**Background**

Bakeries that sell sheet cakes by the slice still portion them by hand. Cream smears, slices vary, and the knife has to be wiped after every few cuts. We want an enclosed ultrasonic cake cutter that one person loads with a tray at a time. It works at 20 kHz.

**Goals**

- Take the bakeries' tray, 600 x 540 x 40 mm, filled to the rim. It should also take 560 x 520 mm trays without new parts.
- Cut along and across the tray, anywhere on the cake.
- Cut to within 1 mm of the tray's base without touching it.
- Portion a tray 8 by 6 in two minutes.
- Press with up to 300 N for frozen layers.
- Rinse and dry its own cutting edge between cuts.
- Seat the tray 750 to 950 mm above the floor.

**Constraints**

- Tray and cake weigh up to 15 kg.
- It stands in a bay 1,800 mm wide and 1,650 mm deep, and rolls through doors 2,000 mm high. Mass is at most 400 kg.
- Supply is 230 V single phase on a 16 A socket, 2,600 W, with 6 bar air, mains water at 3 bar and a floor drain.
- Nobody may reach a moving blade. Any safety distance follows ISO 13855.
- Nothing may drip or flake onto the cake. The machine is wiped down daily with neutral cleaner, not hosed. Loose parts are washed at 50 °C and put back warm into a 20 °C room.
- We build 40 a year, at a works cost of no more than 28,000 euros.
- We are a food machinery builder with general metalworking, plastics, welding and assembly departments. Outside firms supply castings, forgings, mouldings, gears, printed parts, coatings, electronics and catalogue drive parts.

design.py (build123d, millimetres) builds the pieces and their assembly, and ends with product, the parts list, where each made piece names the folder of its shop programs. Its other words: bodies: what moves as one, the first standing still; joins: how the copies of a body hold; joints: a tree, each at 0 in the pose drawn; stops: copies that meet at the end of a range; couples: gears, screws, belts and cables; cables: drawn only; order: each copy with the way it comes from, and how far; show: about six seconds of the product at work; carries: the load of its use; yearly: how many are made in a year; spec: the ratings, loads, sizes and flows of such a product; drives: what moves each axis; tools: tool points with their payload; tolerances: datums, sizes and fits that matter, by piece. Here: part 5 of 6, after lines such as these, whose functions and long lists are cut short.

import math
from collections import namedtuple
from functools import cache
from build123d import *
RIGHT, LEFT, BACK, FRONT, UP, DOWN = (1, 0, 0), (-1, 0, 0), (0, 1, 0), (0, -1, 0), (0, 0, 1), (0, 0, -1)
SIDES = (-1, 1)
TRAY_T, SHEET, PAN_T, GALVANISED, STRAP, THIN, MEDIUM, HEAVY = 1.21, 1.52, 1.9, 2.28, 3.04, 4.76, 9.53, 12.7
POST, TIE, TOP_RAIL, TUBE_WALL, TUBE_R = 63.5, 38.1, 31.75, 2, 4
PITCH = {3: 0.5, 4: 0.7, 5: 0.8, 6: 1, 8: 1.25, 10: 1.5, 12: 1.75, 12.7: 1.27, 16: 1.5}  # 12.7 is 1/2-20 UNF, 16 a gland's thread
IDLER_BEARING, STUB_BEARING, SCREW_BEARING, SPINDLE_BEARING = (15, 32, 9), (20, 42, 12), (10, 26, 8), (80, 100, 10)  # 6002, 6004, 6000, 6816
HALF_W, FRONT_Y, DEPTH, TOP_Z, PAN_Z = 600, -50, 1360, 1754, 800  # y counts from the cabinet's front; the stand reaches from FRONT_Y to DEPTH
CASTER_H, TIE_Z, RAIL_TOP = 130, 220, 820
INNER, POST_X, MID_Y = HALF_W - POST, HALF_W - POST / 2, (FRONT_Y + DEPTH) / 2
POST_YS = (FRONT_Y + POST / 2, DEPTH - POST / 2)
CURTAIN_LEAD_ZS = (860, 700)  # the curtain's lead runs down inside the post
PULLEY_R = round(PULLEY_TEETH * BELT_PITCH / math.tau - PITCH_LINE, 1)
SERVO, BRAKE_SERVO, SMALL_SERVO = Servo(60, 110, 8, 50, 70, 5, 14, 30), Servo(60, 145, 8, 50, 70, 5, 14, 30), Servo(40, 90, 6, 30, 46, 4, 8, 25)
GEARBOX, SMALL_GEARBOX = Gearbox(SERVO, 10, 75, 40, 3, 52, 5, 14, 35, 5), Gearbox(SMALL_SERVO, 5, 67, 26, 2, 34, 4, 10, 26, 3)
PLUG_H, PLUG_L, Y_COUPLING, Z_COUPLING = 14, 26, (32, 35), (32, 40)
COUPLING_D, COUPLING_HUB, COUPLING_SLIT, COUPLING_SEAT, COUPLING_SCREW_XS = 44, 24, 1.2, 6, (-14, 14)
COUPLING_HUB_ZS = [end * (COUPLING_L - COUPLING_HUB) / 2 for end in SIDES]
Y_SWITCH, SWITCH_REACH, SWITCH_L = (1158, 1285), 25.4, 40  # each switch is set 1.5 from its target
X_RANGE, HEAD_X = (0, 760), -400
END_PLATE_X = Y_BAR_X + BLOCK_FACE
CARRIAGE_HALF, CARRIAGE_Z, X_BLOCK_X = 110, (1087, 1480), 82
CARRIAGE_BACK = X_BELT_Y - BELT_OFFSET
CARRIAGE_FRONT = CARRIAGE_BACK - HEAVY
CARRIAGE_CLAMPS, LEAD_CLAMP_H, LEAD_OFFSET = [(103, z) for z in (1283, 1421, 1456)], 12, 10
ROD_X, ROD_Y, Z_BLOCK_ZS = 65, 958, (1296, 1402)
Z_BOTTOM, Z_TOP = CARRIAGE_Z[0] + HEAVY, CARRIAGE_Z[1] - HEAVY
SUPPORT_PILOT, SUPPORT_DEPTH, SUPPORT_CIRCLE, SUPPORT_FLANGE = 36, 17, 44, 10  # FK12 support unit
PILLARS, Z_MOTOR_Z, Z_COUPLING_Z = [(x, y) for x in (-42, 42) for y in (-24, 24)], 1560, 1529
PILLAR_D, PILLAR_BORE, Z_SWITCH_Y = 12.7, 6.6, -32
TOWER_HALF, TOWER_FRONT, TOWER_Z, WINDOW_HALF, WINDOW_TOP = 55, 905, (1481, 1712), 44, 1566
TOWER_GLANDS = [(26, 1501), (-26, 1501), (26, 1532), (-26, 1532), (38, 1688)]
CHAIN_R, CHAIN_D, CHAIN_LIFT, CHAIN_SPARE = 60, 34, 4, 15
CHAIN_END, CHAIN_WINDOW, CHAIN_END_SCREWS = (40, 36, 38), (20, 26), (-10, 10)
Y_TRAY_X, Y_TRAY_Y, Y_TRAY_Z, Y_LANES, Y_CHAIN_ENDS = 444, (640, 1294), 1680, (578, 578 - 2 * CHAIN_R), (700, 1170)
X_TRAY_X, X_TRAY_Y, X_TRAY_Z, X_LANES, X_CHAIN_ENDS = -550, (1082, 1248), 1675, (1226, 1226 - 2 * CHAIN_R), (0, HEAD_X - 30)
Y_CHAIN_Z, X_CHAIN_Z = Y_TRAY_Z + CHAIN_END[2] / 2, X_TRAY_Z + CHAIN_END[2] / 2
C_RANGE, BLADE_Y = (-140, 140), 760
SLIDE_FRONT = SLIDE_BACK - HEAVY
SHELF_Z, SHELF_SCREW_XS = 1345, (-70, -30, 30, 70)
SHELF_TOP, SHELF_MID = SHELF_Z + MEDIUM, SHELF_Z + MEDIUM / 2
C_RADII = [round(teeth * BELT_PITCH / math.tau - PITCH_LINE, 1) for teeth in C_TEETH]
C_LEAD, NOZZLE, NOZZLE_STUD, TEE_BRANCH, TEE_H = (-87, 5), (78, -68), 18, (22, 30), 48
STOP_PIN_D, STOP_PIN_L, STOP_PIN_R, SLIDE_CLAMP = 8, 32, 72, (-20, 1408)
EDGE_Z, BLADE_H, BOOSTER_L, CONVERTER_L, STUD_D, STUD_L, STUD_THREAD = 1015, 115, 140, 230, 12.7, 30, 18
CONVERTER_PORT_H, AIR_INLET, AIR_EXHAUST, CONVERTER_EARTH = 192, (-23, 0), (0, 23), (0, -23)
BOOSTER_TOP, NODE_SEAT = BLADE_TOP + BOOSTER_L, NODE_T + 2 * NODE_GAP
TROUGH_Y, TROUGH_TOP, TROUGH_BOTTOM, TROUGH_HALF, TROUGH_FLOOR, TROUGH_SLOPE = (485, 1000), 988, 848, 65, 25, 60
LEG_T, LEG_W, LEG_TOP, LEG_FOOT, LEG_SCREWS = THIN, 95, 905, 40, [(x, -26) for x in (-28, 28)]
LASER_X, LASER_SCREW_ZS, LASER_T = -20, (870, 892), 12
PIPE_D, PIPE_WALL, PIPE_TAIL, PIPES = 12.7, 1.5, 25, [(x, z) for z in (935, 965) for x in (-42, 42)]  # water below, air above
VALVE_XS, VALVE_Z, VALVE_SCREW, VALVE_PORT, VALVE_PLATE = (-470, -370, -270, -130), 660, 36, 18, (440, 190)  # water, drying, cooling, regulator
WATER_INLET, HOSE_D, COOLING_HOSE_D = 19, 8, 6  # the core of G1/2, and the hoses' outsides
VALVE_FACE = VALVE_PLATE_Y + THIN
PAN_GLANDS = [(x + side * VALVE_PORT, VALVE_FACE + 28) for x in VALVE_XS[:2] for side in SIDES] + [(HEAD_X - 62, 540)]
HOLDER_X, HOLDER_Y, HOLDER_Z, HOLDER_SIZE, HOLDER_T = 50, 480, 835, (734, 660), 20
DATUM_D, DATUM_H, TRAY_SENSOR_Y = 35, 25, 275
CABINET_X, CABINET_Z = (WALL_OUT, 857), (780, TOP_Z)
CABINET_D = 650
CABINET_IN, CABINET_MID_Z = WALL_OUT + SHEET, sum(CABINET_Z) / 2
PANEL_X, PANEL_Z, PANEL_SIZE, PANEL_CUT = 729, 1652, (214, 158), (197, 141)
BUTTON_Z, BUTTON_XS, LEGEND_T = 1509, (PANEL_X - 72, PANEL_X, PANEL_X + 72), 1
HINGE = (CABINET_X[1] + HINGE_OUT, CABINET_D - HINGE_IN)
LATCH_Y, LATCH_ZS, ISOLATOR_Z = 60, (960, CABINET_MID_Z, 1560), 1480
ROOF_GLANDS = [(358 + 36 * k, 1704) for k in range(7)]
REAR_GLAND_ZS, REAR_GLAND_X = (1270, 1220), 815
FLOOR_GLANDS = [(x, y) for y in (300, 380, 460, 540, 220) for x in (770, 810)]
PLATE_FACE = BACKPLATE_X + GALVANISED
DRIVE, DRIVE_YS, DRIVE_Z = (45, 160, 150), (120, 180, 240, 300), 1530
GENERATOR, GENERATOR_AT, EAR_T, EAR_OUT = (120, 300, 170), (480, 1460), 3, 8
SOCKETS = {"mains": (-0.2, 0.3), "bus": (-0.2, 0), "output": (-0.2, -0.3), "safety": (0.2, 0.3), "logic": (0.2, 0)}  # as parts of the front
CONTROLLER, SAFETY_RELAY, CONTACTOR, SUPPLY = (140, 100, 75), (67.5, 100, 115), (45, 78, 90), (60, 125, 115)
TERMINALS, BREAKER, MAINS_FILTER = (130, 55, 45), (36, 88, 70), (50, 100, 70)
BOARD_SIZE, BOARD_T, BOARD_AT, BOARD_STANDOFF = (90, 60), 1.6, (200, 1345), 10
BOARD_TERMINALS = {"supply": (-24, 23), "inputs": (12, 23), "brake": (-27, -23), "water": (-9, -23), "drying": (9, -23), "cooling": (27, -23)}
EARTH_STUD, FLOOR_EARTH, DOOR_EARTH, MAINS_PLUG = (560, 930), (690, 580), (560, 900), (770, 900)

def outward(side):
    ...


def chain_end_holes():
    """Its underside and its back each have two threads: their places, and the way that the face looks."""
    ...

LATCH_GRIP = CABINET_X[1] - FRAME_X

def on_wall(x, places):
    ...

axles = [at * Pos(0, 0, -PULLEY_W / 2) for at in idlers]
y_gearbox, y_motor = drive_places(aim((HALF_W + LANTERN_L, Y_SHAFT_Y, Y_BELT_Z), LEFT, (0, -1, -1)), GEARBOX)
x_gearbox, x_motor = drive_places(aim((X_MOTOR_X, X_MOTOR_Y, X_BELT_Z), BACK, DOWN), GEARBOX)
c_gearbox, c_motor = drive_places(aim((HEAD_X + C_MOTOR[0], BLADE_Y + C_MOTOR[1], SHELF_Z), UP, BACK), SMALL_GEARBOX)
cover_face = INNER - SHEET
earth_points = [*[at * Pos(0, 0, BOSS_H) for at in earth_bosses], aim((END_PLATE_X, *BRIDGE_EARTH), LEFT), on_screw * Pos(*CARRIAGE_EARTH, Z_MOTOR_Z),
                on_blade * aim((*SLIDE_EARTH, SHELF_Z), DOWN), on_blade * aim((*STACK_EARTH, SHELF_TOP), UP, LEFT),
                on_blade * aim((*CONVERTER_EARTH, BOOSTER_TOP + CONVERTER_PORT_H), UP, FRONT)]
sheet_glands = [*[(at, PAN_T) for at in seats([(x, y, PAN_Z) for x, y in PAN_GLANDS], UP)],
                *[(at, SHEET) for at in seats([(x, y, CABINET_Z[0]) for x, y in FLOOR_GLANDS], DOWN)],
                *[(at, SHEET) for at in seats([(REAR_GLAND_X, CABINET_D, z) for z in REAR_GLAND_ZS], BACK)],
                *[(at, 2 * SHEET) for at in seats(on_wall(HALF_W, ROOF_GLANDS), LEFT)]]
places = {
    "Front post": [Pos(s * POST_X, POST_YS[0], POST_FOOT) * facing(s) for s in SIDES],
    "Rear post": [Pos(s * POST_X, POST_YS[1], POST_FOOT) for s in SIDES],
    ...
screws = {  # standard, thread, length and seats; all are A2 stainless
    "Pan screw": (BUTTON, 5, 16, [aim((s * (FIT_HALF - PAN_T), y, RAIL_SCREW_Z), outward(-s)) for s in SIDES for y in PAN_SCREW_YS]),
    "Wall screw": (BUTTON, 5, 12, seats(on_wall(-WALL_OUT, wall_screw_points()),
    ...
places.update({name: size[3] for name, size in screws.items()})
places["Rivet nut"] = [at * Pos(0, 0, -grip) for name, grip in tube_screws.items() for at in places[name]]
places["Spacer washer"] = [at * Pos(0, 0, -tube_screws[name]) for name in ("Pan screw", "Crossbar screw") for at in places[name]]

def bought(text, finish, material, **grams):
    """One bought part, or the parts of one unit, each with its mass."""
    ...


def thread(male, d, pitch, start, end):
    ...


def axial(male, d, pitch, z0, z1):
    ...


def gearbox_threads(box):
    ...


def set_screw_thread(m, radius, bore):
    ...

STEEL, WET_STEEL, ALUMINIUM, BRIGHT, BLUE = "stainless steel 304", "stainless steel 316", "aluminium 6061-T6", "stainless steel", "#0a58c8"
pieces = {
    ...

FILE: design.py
    **bought("two-pole contact block with ring nut", "black plastic", "PA6 V0", Contact_block=45),
    **bought("rotary handle 22 mm", "#d03048 plastic", "PA6", Isolator_handle=50),
    **bought("main switch 230 V 25 A", "black plastic", "PA6 V0", Isolator=160),
    **bought("filter fan 24 V 4 W, 92 mm cut-out", "grey plastic", "ABS V0", Filter_fan=200),
    **bought("outlet filter, 92 mm cut-out", "grey plastic", "ABS V0", Air_outlet=70),
    **bought("servo drive 230 V 400 W, 2.8 A, 8.5 A peak, 24 V logic supply, safe stop 1 and safe torque off", "dark grey plastic", "PC-ABS V0",
             Servo_drive=1000),
    **bought("ultrasonic generator 20 kHz, 230 V 1000 W, 24 V logic supply, two-channel safe enable", "aluminium", ALUMINIUM, Generator=4500),
    **bought("DIN rail 35 x 7.5", "zinc steel", "galvanised steel DX51D", DIN_rail=0),
    **bought("motion controller 24 V 12 W with 16 inputs and outputs", "dark grey plastic", "PC-ABS V0", Controller=550),
    **bought("configurable two-channel safety relay 24 V, 10 ms, with reset and feedback inputs", "#e8d040 plastic", "PC V0", Safety_relay=350),
    **bought("contactor 18 A with mirror contact, 24 V coil with suppressor", "grey plastic", "PA6 V0", Contactor=330),
    **bought("power supply 230 V to 24 V 10 A", "aluminium", ALUMINIUM, Power_supply=750),
    **bought("terminal strip, 24 ways", "grey plastic", "PA6 V0", Terminal_strip=230),
    **bought("two-pole circuit breaker 230 V, C16 for the drives and C4 for the controls", "white plastic", "PA6 V0", Breaker=220),
    **bought("mains filter 230 V 16 A", "aluminium", ALUMINIUM, Mains_filter=450),
    **bought("mains plug CEE 230 V 16 A", BLUE + " plastic", "PA6", Mains_plug=150),
    **bought("self-adhesive hollow door seal, 12 x 9.5, wall 1", BLUE + " rubber", "silicone", Door_gasket=0),
    **bought("weld-on lift-off hinge 100", BRIGHT, STEEL, Hinge_pin=0, Hinge_knuckle=0),
    **bought("door stop 30 x 75 with rubber tip, M8", BRIGHT, STEEL, Door_buffer=0),
    **bought("quarter-turn latch for a square key, with friction O-ring", BRIGHT, STEEL, Latch_body=0, Latch_spindle=0),
    **bought("latch cam 36", BRIGHT, STEEL, Latch_cam=0),
    **bought("thin nut M22 x 1.5", BRIGHT, STEEL, Latch_nut=0),
}
pieces["Cake"]["prop"] = pieces["Baking tray"]["prop"] = True
for name, threads in {
    "Rivet nut": axial(False, 5, PITCH[5], -4, -11),
    "Gland nut": axial(False, 16, 1.5, 0, 4.5),
    "Sensor nut": axial(False, 30, 1.5, 0, 5),
    "Latch nut": axial(False, 22, 1.5, 0, 5),
    "Latch body": axial(True, 22, 1.5, 0, 1 - LATCH_GRIP),
    "Latch spindle": axial(False, 5, 0.8, -LATCH_GRIP - 3, 7 - LATCH_GRIP),
    "Tray sensor": axial(True, 30, 1.5, 0, -25),
    "Reference switch": axial(True, 8, 1, 0, -SWITCH_REACH),
    "Air nozzle": axial(True, 8, 1, 0, NOZZLE_STUD),
    "Air tee": axial(False, 8, 1, 0, 11),
    "Chain end": [thread(False, 4, PITCH[4], p, Vector(p) - Vector(way) * (outside - inside) / 2)
                  for (points, way), outside, inside in zip(chain_end_holes(), CHAIN_END[:0:-1], CHAIN_WINDOW[::-1]) for p in points],
    "X flag": axial(True, 6, 1, 0, -9),
    "Door buffer": axial(True, 8, PITCH[8], 0, -9),
    "Caster fork": axial(True, 12, 1.75, 0, 20),
    "Thumb screw": axial(True, 6, 1, 0, -30),
    "Stack stud": axial(True, STUD_D, PITCH[STUD_D], STUD_L / 2, -STUD_L / 2),
    "Converter": [*axial(False, STUD_D, PITCH[STUD_D], 0, STUD_THREAD),
                  thread(False, 6, PITCH[6], (*CONVERTER_EARTH, CONVERTER_PORT_H), (*CONVERTER_EARTH, CONVERTER_PORT_H - 12))],
    "Booster": axial(False, STUD_D, PITCH[STUD_D], 0, STUD_THREAD) + axial(False, STUD_D, PITCH[STUD_D], BOOSTER_L, BOOSTER_L - STUD_THREAD),
    "Blade": [thread(False, STUD_D, PITCH[STUD_D], (0, 0, 0), (0, -STUD_THREAD, 0))],
    "Coupling base": [thread(False, 5, PITCH[5], (x, COUPLING_SLIT / 2, z), (x, 14, z)) for x in COUPLING_SCREW_XS for z in COUPLING_HUB_ZS],
    "Ball screw": axial(True, 12, 1, Z_TOP + 23 - Z_BOTTOM, Z_TOP + 39 - Z_BOTTOM),
    "Support core": axial(False, 12, 1, SUPPORT_FLANGE + 1, SUPPORT_FLANGE + 11),
    "Gearbox case": gearbox_threads(GEARBOX),
    "C gearbox case": gearbox_threads(SMALL_GEARBOX),
    "Y pulley": set_screw_thread(5, PULLEY_R, STUB_BEARING[0]),
    "X pulley": set_screw_thread(5, PULLEY_R, GEARBOX.shaft),
    "C pulley": set_screw_thread(3, C_RADII[0], SMALL_GEARBOX.shaft),
    **dict.fromkeys(("Start button", "Stop button", "Key switch", "Isolator handle"), axial(True, 22, 1.5, 0, -16)),
    **dict.fromkeys(("Contact block", "Isolator"), axial(False, 22, 1.5, 0, -17)),
}.items():
    pieces[name]["threads"] = threads


# Bodies and joins


def copies(*wanted):
    """Names of copies: a piece's name gives all of them, (name, 1, 2) those with these numbers."""
    sets = [(w, *range(1, len(places[w]) + 1)) if isinstance(w, str) else w for w in wanted]
    return [f"{name}-{k}" for name, *numbers in sets for k in numbers]


def joined(kind, first, second):
    """Joins copy to copy, or all of the first to a single second."""
    first, second = copies(*first), copies(*second)
    return [[a, b, kind] for a, b in zip(first, second * len(first) if len(second) == 1 else second)]


def twice(*names):
    """Each copy of these pieces, named twice over."""
    return [(name, k, k) for name in names for k in range(1, len(places[name]) + 1)]


def idler_parts(k):
    return copies(("Idler", k), ("Idler outer ring", 2 * k - 1, 2 * k))


TOWER_GLAND_COPIES, LATCHES = range(len(sheet_glands) + 1, len(places["Gland"])), ("lower latch", "middle latch", "upper latch")
bodies = {
    "frame": ["Pan-1"],
    "y shaft": copies("Idle stub", "Drive stub", "Key", "Y pulley", "Stub inner ring", "Cross shaft", "Coupling base", "Coupling cap", "Coupling screw",
                      "Y coupling",
                      ("Gearbox output", 1), ("Pulley set screw", 1, 2)),
    "y rotor": copies(("Servo rotor", 1), ("Gearbox input", 1)),
    "left idler": idler_parts(1),
    "right idler": idler_parts(2),
    "bridge": copies("Left end plate", "Right end plate", "X bar", "X bar screw", "Y block", "Y block screw", "Floating bush", "Y bush", "X collar",
                     ("Dowel", *range(1, 9)), "X chain tray", "Left upright", "Right upright", "Upright screw", ("Chain end", 2, 3),
                     ("Chain screw", 3, 4, 5, 6), ("Belt clamp", 1, 2),
                     ("Clamp cap", 1, 2), ("Clamp screw", 1, 2, 3, 4), ("Clamp cap screw", *range(1, 9)), "X motor mount", "X idler mount", "Mount bolt",
                     "X belt", "X flag",
                     ("Gearbox case", 2), ("Servo case", 2), "X gearbox screw", ("Motor screw", 5, 6, 7, 8), "X axle", "X axle screw",
                     ("Idler inner ring", 5, 6),
                     "Axle washer", "X jack screw", ("Earth screw", 3), ("Idler washer", 3), ("Idler screw", 3)),
    "x pulley": copies("X pulley", ("Gearbox output", 2), ("Pulley set screw", 3)),
    "x rotor": copies(("Servo rotor", 2), ("Gearbox input", 2)),
    "x idler": idler_parts(3),
    "carriage": copies("Carriage plate", "X block", "X block screw", "X bush", ("Belt clamp", 3), ("Clamp cap", 3), ("Clamp screw", 5, 6),
                       ("Clamp cap screw", 9, 10, 11, 12), ("Dowel", *range(9, 17), *range(27, 31)), ("Chain end", 4), "Chain arm screw",
                       ("Lead clamp", 1, 2, 3), ("Lead clamp screw", 1, 2, 3),
                       "Z bottom plate", "Z top plate", "Z plate screw", "Z rod", "Rod screw", "Rod collar", "Screw outer ring", "Support housing",
                       "Support unit screw", "Pillar",
                       "Pillar screw", "Z motor plate", "Z servo case", ("Motor screw", 9, 10, 11, 12), "Tower", "Tower screw", "Tower back",
                       "Tower back screw", "Drip tray", "Drip tray end",
                       "Drip tray screw", ("Earth screw", 4), ("Reference switch", 2, 3), ("Gland", *TOWER_GLAND_COPIES)),
    "z screw": copies("Ball screw", "Screw inner ring", "Support core", "Z coupling", "Z servo rotor"),
    "slide": copies("Slide plate", "Slide screw", "Z block", "Rod bush", "Nut holder", "Ball nut", "Ball nut screw", "Shelf", "Shelf screw", "Gusset",
                    "Gusset screw", "Head cover",
                    "Head cover side", "Head cover screw", "Spindle housing", "Spindle housing screw", "Levelling screw", "Spindle outer ring", "C gearbox case",
                    "C gearbox screw", "C servo case", "C motor screw",
                    "C belt", ("Earth screw", 5, 6), "Shelf grommet", "Air nozzle", "Air tee", "Stop pin", ("Dowel", *range(17, 27)), ("Lead clamp", 4),
                    ("Lead clamp screw", 4)),
    "spindle": copies("Spindle", "Spindle inner ring", "Spindle shim", "Spindle pulley", "Spindle pulley screw", "Clamp ring", "Clamp ring screw", "Booster",
                      "Converter", "Stack stud", "Blade", "Stop ring", "Node pin", "Node O-ring", ("Earth screw", 7)),
    "c pulley": copies("C pulley", "C gearbox output", "C set screw"),
    "c rotor": copies("C servo rotor", "C gearbox input"),
    "door": copies("Door", "Door rib", ("Weld boss", 6), ("Earth screw", 2), "Hinge knuckle", "Latch body", "Latch nut"),
    **{name: copies(("Latch spindle", k), ("Latch cam", k), ("Latch screw", k)) for k, name in enumerate(LATCHES, 1)},
}


def tube_at(point):
    k = 1 if point.X < 0 else 2
    return f"Front post-{k}" if point.Y < FRONT_Y + POST else f"Side rail-{k}" if point.Z < RAIL_TOP else ("Left top rail-1", "Right top rail-1")[k - 1]


posts = [("Front post", 1), ("Rear post", 1), ("Front post", 2), ("Rear post", 2)]
joins = [  # all welds are TIG; food-grade silicone closes the screwed seams of pan, walls, legs, supports and cabinet, and is left out
    *joined("weld", ["Post cap"], posts),
    *joined("weld", ["Foot plate"], posts),
    *[j for post in ("Front post", "Rear post") for member in (["Side rail"], ["Side tie"], ["Left top rail", "Right top rail"]) for j in joined("weld", member,
        [post])],
    *joined("weld", ["Front bracket", "Rear bracket"], ["Front post", "Rear post"]),
    *[j for side in (1, 2) for j in (*joined("weld", [("Cross rail", 1), ("Cross tie", 1)], [("Front post", side)]),
                                     *joined("weld", [("Cross rail", 2), ("Cross tie", 2), "Rear top rail", "Rear wall"], [("Rear post", side)]),
                                     *joined("weld", ["Bearer", ("Cross tie", 3, 4, 5)], [("Side rail", side)]))],
    *joined("weld", ["Cross rail", "Holder pad"], ["Pan"]),
    *joined("weld", ["Jack lug"], ["Front bracket"]),
    *joined("weld", ["Valve plate"], [("Cross tie", 3)]),
    *joined("weld", ["Crossbar ear"], ["Crossbar"]),
    *joined("weld", ["Head cover side"], ["Head cover"]),
    *joined("weld", ["Drip tray end"], ["Drip tray"]),
    *joined("weld", ["Left upright", "Right upright"], ["X chain tray"]),
    *joined("weld", ["Y chain tray"], ["Right wall"]),
    *joined("weld", ["Hood flange", "Hood cap"], ["Hood tube"]),
    *joined("weld", ["Trough front", "Trough rear", "Drain pipe"], ["Trough"]),
    *joined("weld", ["Trough leg"], ["Trough front", "Trough rear"]),
    *joined("weld", ["Spray pipe"], ["Trough front"]),
    *joined("weld", ["Spray pipe"], ["Trough rear"]),
    *joined("weld", ["Cabinet top", "Cabinet floor", "Door frame", ("Weld boss", 1, 2, 3, 4), "Hinge pin"], ["Cabinet shell"]),
    *joined("weld", [("Weld boss", 5)], ["Cabinet floor"]),
    *joined("weld", ["Hinge knuckle", "Door rib", ("Weld boss", 6)], ["Door"]),
    *joined("glue", ["Door gasket", "Screen"], ["Door frame", "Touch panel"]),  # a self-adhesive seal; the screen comes bonded
    *joined("glue", ["Guard apron"], ["Top guard"]),  # solvent cement
    *joined("press", ["Floating bush", "Y bush", "X bush", "Rod bush"], ["Y block", "X block", "Z block"]),
    *joined("press", ["Dowel"], twice("Y block", "X block", "Z block", "Nut holder", "Z bottom plate", "Z top plate")),
    *joined("press", ["Stop pin", "Node pin"], ["Shelf", "Clamp ring"]),
    *joined("press", ["Idler outer ring"], [("Idler", 1, 1, 2, 2, 3, 3)]),
    *joined("press", ["Stub outer ring"], [("Stub housing", 1, 1, 2, 2)]),  # the inner rings slide on, and take retaining compound
    *joined("press", ["Spindle outer ring"], ["Spindle housing"]),
    *joined("press", ["Spindle inner ring"], ["Spindle"]),
    *joined("press", ["Screw inner ring", "Lip seal"], ["Ball screw", "Lantern"]),
    *joined("press", ["Standoff", "Clinch nut", "Earth stud"], ["Backplate"]),  # self-clinching: the sheet flows into their grooves
    *joined("crimp", ["Pipe fitting"], ["Spray pipe"]),  # the fitting's nut swages a ferrule onto the pipe
    *[[nut, tube_at(at.position), "crimp"] for nut, at in zip(copies("Rivet nut"), places["Rivet nut"])],  # each is upset behind the wall
    *joined("clamp", ["Y collar", "X collar", "Rod collar"], [("Y bar", 1, 1, 2, 2), ("X bar", 2, 2), ("Z rod", 1, 1, 2, 2)]),
    *joined("clamp", ["Coupling base"], ["Cross shaft"]),
    *joined("clamp", ["Coupling base"], ["Idle stub", "Drive stub"]),
    *joined("clamp", ["Drive stub", ("Gearbox output", 1)], ["Y coupling"]),
    *joined("clamp", ["Ball screw", "Z servo rotor"], ["Z coupling"]),
    *joined("clamp", ["Gearbox input", "C gearbox input"], ["Servo rotor", "C servo rotor"]),
    *joined("clamp", ["Panel clip"], ["Touch panel"]),
    *joined("snap", ["Controller", "Safety relay", "Contactor", "Power supply"], [("DIN rail", 1)]),
    *joined("snap", ["Terminal strip", "Breaker", "Mains filter"], [("DIN rail", 2)]),
    *joined("snap", ["Filter fan", "Air outlet"], ["Cabinet floor", "Cabinet shell"]),
    *joined("snap", ["Cover plug"], ["Left curtain cover", "Right curtain cover"]),
    *joined("snap", ["Grommet"], [("Front post", 1, 1, 2, 2)]),
    *joined("snap", ["Shelf grommet", "Drain grommet"], ["Shelf", "Pan"]),
    *[["Holder-1", post, "rests"] for post in copies("Datum post", "Holder support", "Holder pad")],
    *joined("rests", ["Trough lid", "Baking tray", "Cake"], ["Trough", "Holder", "Baking tray"]),
]


# Order of assembly


def put(way, travel, *wanted):
    return [{"put": copies(*wanted), "from": list(way), "travel": travel}]


def lead(path, *wanted):
    return [{"put": copies(*wanted), "path": [list(move) for move in path]}]


def start(*wanted):
    return [{"put": copies(*wanted)}]


def along_axis(name, *numbers, travel=40, sense=1, also=(), by=()):
    """Each copy goes in along its own z axis, after the moves in by; those that come the same way share a step."""
    ways = {}
    for k in numbers or range(1, len(places[name]) + 1):
        way = Plane(places[name][k - 1]).z_dir * sense
        ways.setdefault(tuple(round(v, 4) + 0 for v in way), []).append(k)
    return [step for way, ks in ways.items() for step in lead([move(way, travel), *by], *[(n, *ks) for n in (name, *also)])]


def drive(name, *numbers, travel=0, by=()):
    return along_axis(name, *numbers, travel=travel or screws[name][2] + 15, by=by)


def group(name, steps, *path):
    """Builds a group aside, then brings it in."""
    return [{"group": name, "steps": steps}, {"put": ["@" + name], "path": [list(move) for move in path]}]


def thread_belt(*wanted):
    return [{"put": copies(*wanted), "in_place": "threaded"}]


def bearing(name, k, sense, travel=40):
    return along_axis(name + " outer ring", k, travel=travel, sense=sense, also=[name + " inner ring"])


def move(way, distance):
    return tuple(v * distance for v in way)


def side_frame(k):
    return [*start(("Front post", k)), *put(BACK, 60, ("Side rail", k), ("Side tie", k), ("Left top rail", "Right top rail")[k - 1], ("Front bracket", k)),
            *group(f"rear post {k}", [*start(("Rear post", k)), *put(FRONT, 60, ("Rear bracket", k))], move(BACK, 300)),
            *put(UP, 40, ("Post cap", 2 * k - 1, 2 * k)), *put(DOWN, 40, ("Foot plate", 2 * k - 1, 2 * k)), *put(outward(3 - 2 * k), 40, ("Jack lug", k))]


def idler_steps(k):
    """Onto an axle that is already there."""
    way = Plane(axles[k - 1]).z_dir
    return [*group(f"idler {k}", [*start(("Idler", k)), *bearing("Idler", 2 * k - 1, -1), *bearing("Idler", 2 * k, 1)], move(way, 50)),
            *along_axis("Idler washer", k), *drive("Idler screw", k)]


def stub_steps(k):
    return [*start(("Stub housing", k)), *bearing("Stub", 2 * k - 1, -1), *bearing("Stub", 2 * k, 1),
            *along_axis(("Idle stub", "Drive stub")[k - 1], travel=160),
            *put(BACK, 50, ("Key", k)), *along_axis("Y pulley", k, travel=120, sense=-1), *drive("Pulley set screw", k)]


def gear_motor(gearbox, servo, k):
    return [*start(*[(f"{gearbox} {part}", k) for part in ("case", "input", "output")]),
            *along_axis(f"{servo} case", k, travel=50, sense=-1, also=[f"{servo} rotor"])]


def bushed(block, k, bush, bush_k, first_dowel):
    return [*start((block, k)), *along_axis(bush, bush_k, travel=60), *along_axis("Dowel", first_dowel + 2 * k - 2, first_dowel + 2 * k - 1)]


def y_side(k):
    out, n, bush = outward(2 * k - 3), 2 * k, ("Floating bush", "Y bush")[k - 1]
    return [*start(("Left end plate", "Right end plate")[k - 1]),
            *[step for b in (n - 1, n) for step in group(f"y block {b}", bushed("Y block", b, bush, b - n + 2, 1), move(out, -60))],
            *drive("Y block screw", *range(2 * n - 3, 2 * n + 1)),
            *put(move(out, -1), 60, ("Belt clamp", k)), *drive("Clamp screw", n - 1, n), *put(BACK, 1100, ("Y bar", k)),
            *put(FRONT, 270, ("Y collar", n - 1)), *put(BACK, 80, ("Y collar", n)), *put(FRONT, 60, ("Bar block", n - 1)), *put(BACK, 60, ("Bar block", n)),
            *drive("Bar set screw", n - 1, n)]


stand = [
    *side_frame(1), *put(RIGHT, 60, "Cross rail", "Bearer", "Cross tie", "Rear top rail"), *group("right side", side_frame(2), move(RIGHT, 100)),
    *lead([move(DOWN, 60), move(BACK, 400)], "Valve plate"), *along_axis("Rivet nut"), *put(UP, 1050, "Pan"), *put(BACK, 40, "Rear wall"),
    *put(UP, 30, ("Spacer washer", *range(1, 7))), *drive("Pan screw"),
    *put(UP, 1000, "Holder pad"), *put(DOWN, 60, "Caster fork", "Caster wheel"), *put(UP, 1000, "Drain grommet"),
]
trough = [
    *start("Trough front"), *put(BACK, 40, "Spray pipe"), *put(BACK, 60, "Trough rear"), *put(DOWN, 160, "Trough"), *put(DOWN, 40, "Drain pipe"),
    *put(FRONT, 40, ("Trough leg", 1)), *put(BACK, 40, ("Trough leg", 2)), *put(FRONT, 40, "Laser sensor", "Laser lens"), *drive("Laser screw"),
]
spindle = [
    *start("Spindle housing"), *group("spindle shaft", [*start("Spindle"), *bearing("Spindle", 1, 1, 140)], move(DOWN, 170)), *bearing("Spindle", 2, 1),
]
slide = [
    *start("Slide plate"), *[step for k in (1, 2, 3, 4) for step in group(f"z block {k}", bushed("Z block", k, "Rod bush", k, 17), move(BACK, 60))],
    *drive("Slide screw", *range(1, 9)),
    *put(FRONT, 40, "Gusset"), *put(FRONT, 280, "Shelf"), *drive("Shelf screw"), *drive("Gusset screw"), *drive("Earth screw", 5, 6, travel=130),
    *put(UP, 100, "Stop pin"), *put(FRONT, 280, ("Lead clamp", 4)), *drive("Lead clamp screw", 4, travel=280),
    *group("ball screw", [*start("Ball screw", "Ball nut"), *put(DOWN, 260, "Nut holder"), *drive("Ball nut screw"), *along_axis("Dowel", 25, 26)],
           move(BACK, 80)),
    *drive("Slide screw", 9, 10),
    *group("spindle", spindle, move(DOWN, 170)), *drive("Spindle housing screw"), *drive("Levelling screw"),
    *put(UP, 100, "Spindle shim"), *put(UP, 100, "Spindle pulley"), *put(UP, 100, "Stop ring"), *drive("Spindle pulley screw"), *put(UP, 100, "Shelf grommet"),
    *group("c drive", [*gear_motor("C gearbox", "C servo", 1), *drive("C motor screw")], move(DOWN, 200)), *drive("C gearbox screw"),
    *put(UP, 100, "C pulley"), *drive("C set screw"), *thread_belt("C belt"), *put(DOWN, 160, "Air nozzle"), *put(UP, 100, "Air tee"),
    *put(DOWN, 100, ("Node O-ring", 2)),
    *group("stack", [*start("Booster"), *put(UP, 40, ("Stack stud", 2)), *put(UP, 40, "Converter"), *drive("Earth screw", 7, travel=60),
                     *put(DOWN, 40, ("Stack stud", 1))], move(DOWN, 320)),
    *put(DOWN, 100, ("Node O-ring", 1)), *group("clamp ring", [*start("Clamp ring"), *put(UP, 30, "Node pin")], move(DOWN, 100)), *drive("Clamp ring screw"),
]
z_axis = [
    *slide, *put(UP, 400, "Z rod"), *put(DOWN, 50, ("Rod collar", 1, 3)), *put(UP, 50, ("Rod collar", 2, 4)),
    *bearing("Screw", 1, -1), *put(DOWN, 40, "Z bottom plate"), *put(UP, 90, "Z top plate"), *drive("Rod screw"),
    *along_axis("Dowel", 27, 28, 29, 30),
    *put(UP, 90, "Support housing", "Support core"), *drive("Support unit screw"), *along_axis("Reference switch", 3, travel=80), *put(UP, 50, "Z coupling"),
    *put(UP, 90, "Pillar"), *put(UP, 40, "Z motor plate"), *drive("Pillar screw"), *drive("Earth screw", 4),
    *put(UP, 60, "Z servo case", "Z servo rotor"), *drive("Motor screw", 9, 10, 11, 12),
]
carriage = [
    *start("Carriage plate"), *[step for k in (1, 2, 3, 4) for step in group(f"x block {k}", bushed("X block", k, "X bush", k, 9), move(BACK, 110))],
    *drive("X block screw"),
    *put(BACK, 110, ("Belt clamp", 3)), *drive("Clamp screw", 5, 6), *along_axis("Reference switch", 2),
    *along_axis("Lead clamp", 1, 2, 3), *drive("Lead clamp screw", 1, 2, 3),
    *group("z axis", z_axis, move(FRONT, 60)), *drive("Z plate screw"), *put(BACK, 110, "Tower back"), *drive("Tower back screw"),
    *along_axis("Gland", *TOWER_GLAND_COPIES),
    *lead([move(UP, 260)], "Tower"), *drive("Tower screw"),
    *group("head cover", [*start("Head cover"), *put(BACK, 30, "Head cover side")], move(FRONT, 300)), *drive("Head cover screw"),
]
x_idler = [
    *start("X idler mount"), *put(BACK, 60, "X axle"), *put(FRONT, 30, "Axle washer"), *drive("X axle screw"), *drive("X jack screw"), *idler_steps(3),
]
x_gear_motor = [
    *gear_motor("Gearbox", "Servo", 2), *drive("Motor screw", 5, 6, 7, 8), *put(BACK, 60, "X motor mount"), *drive("X gearbox screw"),
    *put(BACK, 60, "X pulley"), *drive("Pulley set screw", 3),
]
portal = [
    *start("X chain tray"), *put(DOWN, 40, "Left upright", "Right upright"), *put(UP, 50, ("Chain end", 3)), *put(RIGHT, 50, ("Chain end", 2)),
    *drive("Chain screw", 3, 4, 5, 6),
]
gantry = [
    *carriage, *put(RIGHT, 320, "X bar"), *put(LEFT, 80, ("X collar", 1)), *put(RIGHT, 130, ("X collar", 2)),
    *group("left end", [*y_side(1), *group("x idler", x_idler, move(RIGHT, 80)), *drive("Mount bolt", 1, 2)], move(LEFT, 120)),
    *group("right end", [*y_side(2), *drive("Earth screw", 3, travel=80), *put(LEFT, 80, "X flag"), *group("x drive", x_gear_motor, move(LEFT, 100)),
                         *drive("Mount bolt", 3, 4)], move(RIGHT, 120)),
    *group("portal", portal, move(BACK, 300)), *drive("Upright screw"),
    *lead([move(RIGHT, 80), move(UP, 60)], ("Chain end", 4)), *drive("Chain arm screw"),
    *drive("X bar screw"), *thread_belt("X belt"), *lead([move(UP, 40), move(BACK, 160)], ("Clamp cap", 3)), *drive("Clamp cap screw", 9, 10, 11, 12),
]
y_axis = [
    *group("gantry", gantry, move(DOWN, 78), move(FRONT, 10), move(LEFT, 1300)),
    *[step for k, s in zip((1, 3), SIDES) for step in (*lead([move(BACK, 130), move(outward(s), 60)], ("Bar shim", k)),
                                                       *lead([move(FRONT, 80), move(outward(s), 60)], ("Bar shim", k + 1)))],
    *drive("Bar block screw", 1, 2, 5, 6, travel=120, by=[move(FRONT, 250)]),
    *drive("Bar block screw", 3, 4, 7, 8, travel=120, by=[move(BACK, 72), move(UP, 550)]),
    *[step for k, s in zip((1, 2), SIDES) for step in (
        *group(f"tensioner {k}", [*start(("Tensioner", k)), *along_axis("Y axle", k), *drive("Y axle screw", k), *idler_steps(k)], move(outward(-s), 150),
               move(FRONT, 350)),
        *group(f"stub {k}", stub_steps(k), move(outward(-s), 200), move(DOWN, 250), move(outward(s), 450)),
        *drive("Housing screw", *range(4 * k - 3, 4 * k + 1), travel=200, by=[move(DOWN, 250), move(outward(s), 300)]))],
    *drive("Tensioner screw", travel=100, by=[move(UP, 450)]),
    *lead([move(DOWN, 30), move(BACK, 72), move(UP, 450)], "Coupling base"),
    *[step for name in ("Cross shaft", "Coupling cap") for step in lead([move(UP, 60), move(BACK, 72), move(UP, 400)], name)],
    *drive("Coupling screw", travel=50, by=[move(BACK, 72), move(UP, 400)]),
    *thread_belt("Y belt"), *lead([move(UP, 40), move(FRONT, 500)], ("Clamp cap", 1, 2)),
    *drive("Clamp cap screw", 1, 2, 3, 4, travel=105, by=[move(RIGHT, 35), move(UP, 300)]),
    *drive("Clamp cap screw", 5, 6, 7, 8, travel=100, by=[move(LEFT, 35), move(UP, 300)]),
    *[step for k, s in zip((1, 2), SIDES) for step in drive("Y jack screw", k, by=[move(outward(s), 60)])],
    *put(LEFT, 40, "Left wall"),
    *group("right wall", [*start("Right wall"), *put(LEFT, 30, "Y chain tray"), *put(UP, 90, ("Chain end", 1)), *drive("Chain screw", 1, 2)], move(RIGHT, 180)),
    *drive("Wall screw"), *along_axis("Reference switch", 1, travel=60),
    *group("y drive", [*gear_motor("Gearbox", "Servo", 1), *drive("Motor screw", 1, 2, 3, 4), *put(LEFT, 60, "Y coupling"), *put(LEFT, 90, "Lantern"),
                       *drive("Y gearbox screw"),
                       *put(LEFT, 40, "Lip seal")], move(RIGHT, 60)), *[step for k in (1, 2, 3, 4) for step in drive("Lantern screw", k)],
    *group("hood", [*start("Hood tube"), *put(LEFT, 30, "Hood flange"), *put(RIGHT, 30, "Hood cap"), *along_axis("Gland", 30), *along_axis("Door buffer")],
           move(RIGHT, 280)),
    *drive("Hood screw"),
]
backplate = [
    *start("Backplate"), *put(LEFT, 30, "Standoff", "Clinch nut", "Earth stud"), *put(RIGHT, 40, "Servo drive", "Generator", "DIN rail", "Output board"),
    *drive("Unit screw"), *drive("Board screw"), *along_axis("Earth nut"),
    *put(RIGHT, 200, "Controller", "Safety relay", "Contactor", "Power supply", "Terminal strip", "Breaker", "Mains filter"),
]
cabinet = [
    *start("Cabinet shell"), *put(RIGHT, 270, ("Weld boss", 1, 2, 3, 4)), *put(UP, 30, "Cabinet top"), *put(DOWN, 30, "Cabinet floor"),
    *lead([move(UP, 20), move(RIGHT, 220)], ("Weld boss", 5)), *put(RIGHT, 40, "Door frame"), *put(RIGHT, 30, "Hinge pin"),
    *drive("Earth screw", 1, travel=50, by=[move(RIGHT, 220)]),
    *put(FRONT, 60, "Touch panel", "Screen"), *lead([move(DOWN, 10), move(BACK, 100), move(RIGHT, 240)], ("Panel clip", 1, 3)),
    *lead([move(UP, 10), move(BACK, 100), move(DOWN, 60), move(RIGHT, 240)], ("Panel clip", 2, 4)),
    *put(DOWN, 80, "Filter fan"), *put(BACK, 40, "Air outlet"), *along_axis("Gland", *range(6, 18)), *along_axis("Gland nut", *range(6, 18)),
]
door = [
    *start("Door"), *put(LEFT, 30, "Door rib", ("Weld boss", 6)), *put(RIGHT, 30, "Hinge knuckle"), *drive("Earth screw", 2),
    *put(RIGHT, 40, "Latch body", "Latch spindle"), *along_axis("Latch nut"), *put(LEFT, 30, "Latch cam"), *drive("Latch screw"),
]
order = [
    *stand, *group("trough", trough, move(UP, 120), move(FRONT, 1100)), *drive("Leg screw"), *along_axis("Nut", 1, 2, 3, 4),
    *along_axis("Pipe fitting", by=[move(UP, 900)]), *lead([move(UP, 30), move(FRONT, 1100)], "Trough lid"),
    *along_axis("Gland", 1, 2, 3, 4, 5), *along_axis("Gland nut", 1, 2, 3, 4, 5), *put(BACK, 400, "Water valve", "Drying valve", "Cooling valve", "Regulator"),
    *drive("Valve screw"),
    *y_axis, *lead([move(DOWN, 20), move(RIGHT, 200), move(FRONT, 950)], "Blade"),
    *group("drip tray", [*start("Drip tray"), *put(LEFT, 30, ("Drip tray end", 1)), *put(RIGHT, 30, ("Drip tray end", 2))],
           move(BACK, 2), move(DOWN, 25), move(RIGHT, 400), move(FRONT, 1100)),
    *drive("Drip tray screw", by=[move(RIGHT, 300), move(FRONT, 1100)]),
    *group("cabinet", cabinet, move(RIGHT, 300)), *drive("Cabinet screw", 1, 3, 5, by=[move(UP, 60), move(RIGHT, 250)]),
    *drive("Cabinet screw", 2, 4, 6, by=[move(DOWN, 60), move(RIGHT, 250)]), *drive("Wall bolt", travel=120, by=[move(FRONT, 700)]),
    *along_axis("Nut", 5, 6), *along_axis("Nut", 7, 8, by=[move(FRONT, 60), move(RIGHT, 250)]),
    *along_axis("Gland", *range(18, 25), travel=150, by=[move(FRONT, 700)]),
    *along_axis("Gland nut", *range(18, 25), by=[move(FRONT, 40), move(DOWN, 20), move(RIGHT, 250)]),
    *group("backplate", backplate, move(RIGHT, 300)), *drive("Backplate screw"),
    *put(FRONT, 30, "Legend plate"), *put(FRONT, 40, "Start button", "Stop button", "Key switch"), *lead([move(BACK, 36), move(RIGHT, 240)], "Contact block"),
    *put(BACK, 40, "Isolator handle"), *lead([move(FRONT, 36), move(RIGHT, 200)], "Isolator"), *put(RIGHT, 40, "Door gasket"),
    *along_axis("Grommet"), *lead([move(RIGHT, 80), move(FRONT, 100)], "Left curtain cover"), *lead([move(LEFT, 80), move(FRONT, 100)], "Right curtain cover"),
    *drive("Cover screw"),
    *lead([move(RIGHT, 80), move(FRONT, 100)], "Curtain sender"), *lead([move(LEFT, 80), move(FRONT, 100)], "Curtain receiver"),
    *drive("Curtain screw", travel=90, by=[move(FRONT, 100)]), *along_axis("Cover plug"),
    *group("crossbar", [*start("Crossbar"), *put(LEFT, 30, ("Crossbar ear", 1)), *put(RIGHT, 30, ("Crossbar ear", 2))], move(UP, 60)),
    *put(UP, 30, ("Spacer washer", *range(7, 11))), *drive("Crossbar screw"),
    *group("guard", [*start("Top guard"), *put(DOWN, 30, "Guard apron")], move(UP, 160)), *drive("Guard screw"),
    *lead([move(UP, 40), move(FRONT, 850)], "Datum post", "Holder support"),
    *drive("Support screw", travel=80),
    *lead([move(UP, 40), move(FRONT, 330)], "Tray sensor"), *along_axis("Sensor nut"),
    *group("holder", [*start("Holder"), *put(UP, 30, "Tray stop", "Side stop"), *along_axis("Thumb screw")], move(UP, 40), move(FRONT, 850)),
    *lead([move(UP, 40), move(FRONT, 820)], "Baking tray"), *lead([move(UP, 45), move(FRONT, 820)], "Cake"), *put(UP, 100, "Mains plug"),
    # The door is hung open and shut with its latches turned back; then they are locked
    {"group": "door", "steps": door}, {"put": ["@door"], "turn": {"at": [*HINGE, 0], "axis": list(UP), "angle": 90}, "from": list(UP), "travel": 40},
]


# Cables and hoses. The ties that hold them to stand, trays, upright and backplate every 200 mm are left out

GREY, BLACK, HYBRID, HOSE, EARTH = "grey rubber", "black rubber", "dark grey rubber", "grey plastic", "#a0c020 plastic"
GLAND_L, OVERHEAD_Z, RISER_Y = 25, ROOF_GLANDS[0][1], 1055
# For each gland under the roof: its lead's place in the chains, outward and upward from their middle, and where it leaves them on the carriage
CHAIN_SLOTS = [(-5, 8, 38), (5, -1, 13), (-5, -1, 29), (5, 4.7, 7), (-5, -9, 21), (5, 9.7, 47), (5, -8.5, None)]
COIL_Z, COIL_PITCH, HOSE_COIL_R, LEAD_COIL_R, EARTH_COIL_R = 1393, 14, 68, 60, 54


def cable(d, finish, *route):
    """Straight runs between the points, bent to 3.5 diameters or to a point's fourth number; a name says which body carries the points after it."""
    points, radii, body = [], [], "frame"
    for item in route:
        if isinstance(item, str):
            body = item
        elif not points or (Vector(item[:3]) - points[-1][1]).length > 0.5:
            points.append((body, Vector(item[:3])))
            radii.append(item[3] if len(item) > 3 else 3.5 * d)
    legs = [b - a for (_, a), (_, b) in zip(points, points[1:])]
    through = [(*points[0], legs[0])]
    for k, ((body, corner), radius, before, after) in enumerate(zip(points[1:], radii[1:], legs, legs[1:])):
        room = min(before.length * (0.9 if k == 0 else 0.49), after.length * (0.9 if k == len(legs) - 2 else 0.49))
        reach = min(radius * math.tan(math.radians(before.get_angle(after)) / 2), room)
        through += [(body, corner - before.normalized() * reach, before),
                    (body, corner + after.normalized() * reach, after)] if reach > 0.5 else [(body, corner, after)]
    through.append((*points[-1], legs[-1]))
    return {"d": d, "finish": finish, "through": [[body, [round(v, 1) for v in at], [round(v, 3) for v in way.normalized()]] for body, at, way in through]}


def terminal(name, size, row, way=0, k=1):
    """On a rail unit: row 1 is the upper one, and ways count from its middle."""
    return tuple((places[name][k - 1] * Pos(11 * way, row * (size[1] / 2 - 7), min(size[2] - 8, 50))).position)


def socket(name, size, which, k=1, shift=0):
    """On the front of a drive or the generator."""
    x, y = SOCKETS[which]
    return tuple((places[name][k - 1] * Pos(x * size[0], y * size[1] + shift, size[2] + 6)).position)


def on_drive(which, k, shift=0):
    return socket("Servo drive", DRIVE, which, k, shift)

def on_generator(which):
    return socket("Generator", GENERATOR, which)


def on_relay(row, way):
    return terminal("Safety relay", SAFETY_RELAY, row, way)


def board_pad(name):
    return tuple((places["Output board"][0] * Pos(*BOARD_TERMINALS[name], BOARD_T)).position)


def across(a, b, lane):
    """Through the cabinet in the plane x = lane: first along y, then along z."""
    corner = [(lane, b[1], a[2])] if min(abs(a[1] - b[1]), abs(a[2] - b[2])) > 60 else []
    return [a, (lane, *a[1:]), *corner, (lane, *b[1:]), b]


def link(d, finish, a, b, lane):
    return cable(d, finish, *across(a, b, lane))


def from_floor(k, end, z):
    """From a terminal down through a gland in the cabinet's floor, to the level z under the pan."""
    x, y = FLOOR_GLANDS[k]
    return [*across(end, (x, y, CABINET_Z[0] + 40), x)[:-1], (x, y, CABINET_Z[0] - GLAND_L), (x, y, z)]


def y_loop(out=0, up=0):
    """The bend of the Y chain, or of a lead that lies so far from its middle."""
    radius, z = CHAIN_R + out, Y_CHAIN_Z + up
    far = Y_CHAIN_ENDS[1] + CHAIN_END[0] / 2 + CHAIN_SPARE + radius
    return [(Y_LANES[0] + out, far, z, radius), (Y_LANES[1] - out, far, z + CHAIN_LIFT, radius), "bridge"]


def x_loop(out=0, up=0):
    radius, z = CHAIN_R + out, X_CHAIN_Z + up
    far = X_CHAIN_ENDS[1] - CHAIN_END[0] / 2 - CHAIN_SPARE - radius
    return [(far, X_LANES[0] + out, z, radius), (far, X_LANES[1] - out, z + CHAIN_LIFT, radius), "carriage"]


def to_bridge(k):
    """From a gland under the roof, along the wall and through the Y chain."""
    out, up, _ = CHAIN_SLOTS[k]
    lane, z = Y_LANES[0] + out, Y_CHAIN_Z + up
    return [(lane - 30, *ROOF_GLANDS[k]), (lane - 30, Y_TRAY_Y[0] - 15, z), (lane, Y_TRAY_Y[0] + 28, z), *y_loop(out, up)]


def to_carriage(k):
    """On through the X chain, and out over its tray's rim."""
    out, up, leave = CHAIN_SLOTS[k]
    lane, z = Y_LANES[1] - out, X_CHAIN_Z + up
    return [*to_bridge(k), (lane, Y_CHAIN_ENDS[1] - 55 - out, Y_CHAIN_Z + CHAIN_LIFT + up), (lane - 52, Y_CHAIN_ENDS[1] - 55 - out, z + CHAIN_LIFT),
            (lane - 140, X_LANES[0] + out, z), *x_loop(out, up), (HEAD_X + leave, X_LANES[1] - out, z + CHAIN_LIFT), (HEAD_X + leave, RISER_Y, OVERHEAD_Z)]


def to_head(d, finish, k, source, gland, *onward):
    """Through both chains, down behind the tower and in through one of its glands."""
    x, z = HEAD_X + TOWER_GLANDS[gland][0], TOWER_GLANDS[gland][1]
    riser_y = RISER_Y + 12 * (z < TOWER_GLANDS[2][1])
    drop = [(x, riser_y, z + 60), (x, riser_y, z)] if z < X_TRAY_Z else [(x, RISER_Y - 16, z)]
    return cable(d, finish, *source, *to_carriage(k), *drop, (x, CARRIAGE_BACK, z), *onward)


def round_blade(*points):
    return [(HEAD_X + x, BLADE_Y + y, *rest) for x, y, *rest in points]


def coil(radius, z, end_y):
    """Two loose turns round the converter, from its left side; they open and close as it turns, so that the lead bends and is not twisted."""
    corners = [(x * radius, y * radius, z + COIL_PITCH * (k + 0.5) / 4, radius) for k, (x, y) in enumerate(2 * [(-1, -1), (1, -1), (1, 1), (-1, 1)])]
    return [*round_blade(*corners[:4]), "spindle", *round_blade(*corners[4:], (-radius, end_y, z + 2 * COIL_PITCH))]


def to_roof(end, k, lane):
    return across((CABINET_IN + 20, *ROOF_GLANDS[k]), end, lane)[::-1]


def out_of_window(gland, body, x, y, z):
    """Out of the tower's window and over in a loop, down to the slide."""
    start_x, start_z = HEAD_X + TOWER_GLANDS[gland][0], TOWER_GLANDS[gland][1]
    return [(start_x, TOWER_FRONT - 30, start_z), (start_x, TOWER_FRONT - 45, start_z + 90), body, (HEAD_X + x, BLADE_Y + y, start_z + 90),
            (HEAD_X + x, BLADE_Y + y, z)]


def curtain_lead(side, k, way):
    upper, lower = CURTAIN_LEAD_ZS
    return cable(5, BLACK, *from_floor(k, on_relay(-1, way), lower), (470 + 15 * side, FLOOR_GLANDS[k][1], lower),
                 (470 + 15 * side, POST_YS[0], lower),
                 (side * POST_X, POST_YS[0], lower), (side * POST_X, POST_YS[0], upper), (side * (cover_face - 8), POST_YS[0], upper))


def valve_lead(valve, k, source, reach):
    """Under the pan to the back of a valve's coil, or of the regulator's switch."""
    x, lane, behind, z = VALVE_XS[valve], 700 - 12 * valve, VALVE_FACE + 120, 570 + 15 * valve
    return cable(5, BLACK, *from_floor(k, source, z), (lane, FLOOR_GLANDS[k][1], z), (lane, behind, z), (x, behind, z), (x, behind, VALVE_Z),
                 (x, VALVE_FACE + reach, VALVE_Z))


def air_hose(valve, outlet_z, drop_x, low):
    """From the regulator to a valve's inlet."""
    x = VALVE_XS[valve]
    return cable(HOSE_D, HOSE, (VALVE_XS[3] - 16, port_y, outlet_z), (drop_x, port_y, outlet_z), (drop_x, port_y, low), (x, port_y, low),
                 (x, port_y, VALVE_Z - 32))


def spray_hose(k, *bends):
    (x, y), (pipe_x, z) = PAN_GLANDS[k], PIPES[k]
    return cable(HOSE_D, HOSE, (x, y, VALVE_Z + 30), (x, y, PAN_Z + GLAND_L), *bends, (HEAD_X + pipe_x, TROUGH_Y[1] + PIPE_TAIL + 22, z))


def control_lead(x, end, lane):
    """From the back of a front control, down ahead of the drives."""
    return cable(5, GREY, (x, SHEET + 55, BUTTON_Z), (x, 80, BUTTON_Z), (x, 80, lane), (790, 80, lane), *across((790, 80, lane), end, 790)[2:])


def io(way, row=1):
    return terminal("Controller", CONTROLLER, row, way + 0.5)


def strip(way, row=1):
    return terminal("Terminal strip", TERMINALS, row, way)


y_drive, x_drive, z_drive, c_drive = [on_drive("output", k) for k in (1, 2, 3, 4)]
x_plug, y_plug = [tuple((motor * Pos(SERVO.side / 2 + out, 0, 4 + along - SERVO.length)).position) for motor, out,
                  along in ((x_motor, PLUG_H, PLUG_L / 2), (y_motor, PLUG_H / 2, 0))]
c_plug = tuple((c_motor * Pos(SMALL_SERVO.side / 2 + PLUG_H, 0, 4 + PLUG_L / 2 - SMALL_SERVO.length)).position)
earth_lug = (EARTH_STUD[0] - 7, EARTH_STUD[1])
floor_earth, door_earth, bridge_earth, carriage_earth, slide_earth, stack_earth, converter_earth = [
    tuple((at * Pos(7, 0, 1)).position) for at in earth_points]
clamp_x, clamp_y = SLIDE_CLAMP[0] - LEAD_OFFSET, SLIDE_FRONT - LEAD_CLAMP_H / 2 - BLADE_Y
switch_lead = (HEAD_X + CARRIAGE_CLAMPS[0][0] - LEAD_OFFSET, CARRIAGE_FRONT - LEAD_CLAMP_H / 2)
tee_z, port_z, converter_top = SHELF_TOP + TEE_BRANCH[1], BOOSTER_TOP + CONVERTER_PORT_H, BOOSTER_TOP + CONVERTER_L
port_y, isolator_y, laser_y = VALVE_FACE + 28, CABINET_D - SHEET - 45, TROUGH_Y[0] - LEG_T - LASER_T / 2

# 230 V, 16 A: plug, isolator, breaker C16, filter and two contactors in series feed the four drives (2.8 A each, 8.5 A peak) and the generator (5 A).
# 230 V, 4 A: the second breaker feeds the power supply. The plug goes into a socket with a 30 mA type B residual-current breaker.
# Earth: the cord's core ends on the backplate's stud; wires bond the cabinet, which is bolted to the stand, and its door. The gantry runs on
# polymer bushes, so bridge, carriage and slide each have a wire to the earth core in their own motor's plug; another bonds converter and shelf.
# 24 V, 10 A: the terminal strip feeds controller (0.5 A), panel (0.3 A), fan (0.2 A), safety relay, curtain (0.4 A), sensors (0.1 A) and the
# logic of the drives and the generator (2.5 A), which so stay on the bus whatever the relay does.
# 24 V, safe: when the curtain is broken, the relay opens the drives' two-channel stop inputs and the generator's enable, and tells the controller.
# At the same moment it drops the output board, so that the Z brake closes and the valves shut. The drives brake at their current limit and hold
# their place; they take the torque off only after 200 ms, when the Z brake has the slide. The mains stay on for a change of tray: only the stop
# button and the key switch also drop both contactors, after the same delay.
# Nothing restarts until the start button's second contact resets the relay, which first checks the contactors' mirror contacts.
# Stopping time: curtain 14, relay 10, drive input 3 and braking 39 ms (70 kg and the rotor's 8, from 500 mm/s at 1000 N) make 66 ms.
# ISO 13855 asks 2000 mm/s x 0.066 s = 132 mm; at its collars Y leaves 155 between the beams and the blade's end.
# Y, X, Z and C motors and encoders: drives 1 to 4, by one hybrid cable each (4 x 0.75 mm2, a brake pair and an encoder pair).
# Z brake (0.3 A): the board's first channel, by way of drive 3's brake terminals. Water, drying and cooling valves (0.35 A each): the other three.
# Converter: the generator, by a shielded high-voltage lead. A tee on the shelf sends the cooling air through the converter and onto the booster.
# Reference, flow and pressure switches, tray sensor, laser and start button: the controller's inputs.
# Water: 3 bar from the mains, by the valve and two hoses to 18 jets, 13 l/min; the drain takes 30. Air: 6 bar, by the regulator to the drying and cooling valves.
cables = [
    # The two energy chains, without their links
    cable(CHAIN_D, GREY, (Y_LANES[0], Y_CHAIN_ENDS[0] + CHAIN_END[0] / 2, Y_CHAIN_Z), *y_loop(),
          (Y_LANES[1], Y_CHAIN_ENDS[1] + CHAIN_END[0] / 2, Y_CHAIN_Z + CHAIN_LIFT)),
    cable(CHAIN_D, GREY, "bridge", (X_CHAIN_ENDS[0] - CHAIN_END[0] / 2, X_LANES[0], X_CHAIN_Z), *x_loop(),
          (X_CHAIN_ENDS[1] - CHAIN_END[0] / 2, X_LANES[1], X_CHAIN_Z + CHAIN_LIFT)),
    # Cord and earth
    cable(9, BLACK, (*MAINS_PLUG, 26), (MAINS_PLUG[0], FLOOR_GLANDS[6][1], 26), (*FLOOR_GLANDS[6], CABINET_Z[0]), (*FLOOR_GLANDS[6], 1150),
          (PANEL_X + 12, isolator_y, 1280),
          (PANEL_X + 12, isolator_y, ISOLATOR_Z - 30)),
    cable(3, EARTH, (*FLOOR_GLANDS[6], 860), (FLOOR_GLANDS[6][0], FLOOR_GLANDS[6][1], 890), (FLOOR_GLANDS[6][0] - 20, *earth_lug),
          (PLATE_FACE + 1, *earth_lug)),
    cable(3, EARTH, (PLATE_FACE + 5, *EARTH_STUD), (PLATE_FACE + 5, EARTH_STUD[0], 885), (*floor_earth[:2], 860), floor_earth),
    cable(3, EARTH, floor_earth, (735, FLOOR_EARTH[1], 800), (735, 600, 1040), (810, 600, 1040), "door", (810, *door_earth[1:]), door_earth),
    cable(3, EARTH, "bridge", (x_plug[0] - 9, x_plug[1], x_plug[2] + 6), (488, x_plug[1], x_plug[2] + 6), (488, *bridge_earth[1:]), bridge_earth),
    cable(3, EARTH, "carriage", (HEAD_X + 40, ROD_Y, Z_MOTOR_Z + BRAKE_SERVO.length - 4 - PLUG_L), carriage_earth),
    cable(3, EARTH, "slide", (c_plug[0] + 7, *c_plug[1:]), (*slide_earth[:2], c_plug[2]), slide_earth),
    cable(3, EARTH, "slide", stack_earth, (*stack_earth[:2], COIL_Z + 9), *coil(EARTH_COIL_R, COIL_Z, -45),
          *round_blade((-EARTH_COIL_R, -45, port_z + 1), (0, -45, port_z + 1)), converter_earth),
    # From the cabinet to the machine
    curtain_lead(-1, 4, -0.5),
    curtain_lead(1, 5, 0.5),
    cable(4.5, BLACK, *from_floor(2, io(4, -1), 725), (HOLDER_X, FLOOR_GLANDS[2][1], 725), (HOLDER_X, TRAY_SENSOR_Y, 725),
          (HOLDER_X, TRAY_SENSOR_Y, PAN_Z - 25)),
    cable(4.5, BLACK, *from_floor(7, io(5, -1), 712), (FLOOR_GLANDS[7][0], 600, 712), (PAN_GLANDS[4][0], 600, 712), (*PAN_GLANDS[4], 712),
          (*PAN_GLANDS[4], 862),
          (PAN_GLANDS[4][0], laser_y, 862), (HEAD_X + LASER_X - 11, laser_y, 862)),
    valve_lead(0, 0, board_pad("water"), 88),
    valve_lead(1, 1, board_pad("drying"), 88),
    valve_lead(2, 8, board_pad("cooling"), 88),
    valve_lead(3, 9, io(3, -1), 62),
    cable(8, HYBRID, *across((REAR_GLAND_X, CABINET_D - 30, REAR_GLAND_ZS[0]), y_drive, REAR_GLAND_X + 8)[:1:-1], (REAR_GLAND_X + 8, 570, REAR_GLAND_ZS[0]),
          (REAR_GLAND_X, CABINET_D - 30, REAR_GLAND_ZS[0]),
          (REAR_GLAND_X, 1100, REAR_GLAND_ZS[0]), (920, y_plug[1], REAR_GLAND_ZS[0]), (920, *y_plug[1:]), y_plug),
    cable(4.5, BLACK, *across((REAR_GLAND_X, CABINET_D - 30, REAR_GLAND_ZS[1]), io(3), REAR_GLAND_X)[::-1], (REAR_GLAND_X, CABINET_D + 60, REAR_GLAND_ZS[1]),
          (650, CABINET_D + 60, REAR_GLAND_ZS[1]), (650, Y_SWITCH[0], REAR_GLAND_ZS[1]), (650, *Y_SWITCH), (HALF_W + SWITCH_L - SWITCH_REACH, *Y_SWITCH)),
    cable(8, GREY, *to_roof(x_drive, 6, 803), *to_bridge(6), (Y_LANES[1] - 5, 1100, Y_CHAIN_Z - 4.5), *on_wall(Y_TRAY_X - 18, [(1050, 1690), (1050, 1620)]),
          *on_wall(END_PLATE_X + HEAVY + 11, [(1090, 1620), (1005, 1400), (1005, 1320), (x_plug[1], 1090)]), (*x_plug[:2], 1090), x_plug),
    to_head(8, HYBRID, 0, to_roof(z_drive, 0, 805), 4, (HEAD_X + TOWER_GLANDS[4][0], ROD_Y + 9, TOWER_GLANDS[4][1])),
    to_head(COOLING_HOSE_D, HOSE, 1,
            [(VALVE_XS[2], port_y, VALVE_Z + 30), (VALVE_XS[2], port_y, 745), (-40, port_y, 745), (-40, port_y, VALVE_Z + 15),
             (FLOOR_GLANDS[3][0] + 40, port_y, VALVE_Z + 15), (FLOOR_GLANDS[3][0] + 40, FLOOR_GLANDS[3][1], VALVE_Z + 15), (*FLOOR_GLANDS[3], VALVE_Z + 55),
             (*FLOOR_GLANDS[3], CABINET_Z[0]), (*FLOOR_GLANDS[3], OVERHEAD_Z - 40), (FLOOR_GLANDS[3][0] - 30, ROOF_GLANDS[1][0], OVERHEAD_Z)],
            2, *out_of_window(2, "slide", *NOZZLE, SHELF_TOP + TEE_H - 12)),
    cable(COOLING_HOSE_D, HOSE, "slide",
          *round_blade((NOZZLE[0], NOZZLE[1] + TEE_BRANCH[0] - 12, tee_z), *[(x, HOSE_COIL_R, tee_z, HOSE_COIL_R) for x in (NOZZLE[0], -HOSE_COIL_R)]),
          *coil(HOSE_COIL_R, tee_z, -25), *round_blade((-HOSE_COIL_R, -25, converter_top), (*AIR_INLET, converter_top), (*AIR_INLET, port_z - 12))),
    to_head(7, BLACK, 2, to_roof(on_generator("output"), 2, 823), 0, *out_of_window(0, "slide", clamp_x, 55, 1480),
            *round_blade((clamp_x, clamp_y, SLIDE_CLAMP[1] + 20), (clamp_x, clamp_y, COIL_Z - 15), (-LEAD_COIL_R, 100, COIL_Z - 10)),
            *coil(LEAD_COIL_R, COIL_Z, -25), *round_blade((-LEAD_COIL_R, -25, converter_top + 50), (0, 0, converter_top + 50), (0, 0, converter_top))),
    to_head(4.5, BLACK, 3, to_roof(io(4), 3, 820), 3, (HEAD_X + TOWER_GLANDS[3][0], ROD_Y - 20, TOWER_GLANDS[3][1]),
            (HEAD_X, ROD_Y + Z_SWITCH_Y, TOWER_GLANDS[3][1]), (HEAD_X, ROD_Y + Z_SWITCH_Y, CARRIAGE_Z[1] + SWITCH_L - SWITCH_REACH)),
    to_head(7, HYBRID, 4, to_roof(c_drive, 4, 815), 1, *out_of_window(1, "slide", *C_LEAD, SHELF_Z), *round_blade((*C_LEAD, c_plug[2])), c_plug),
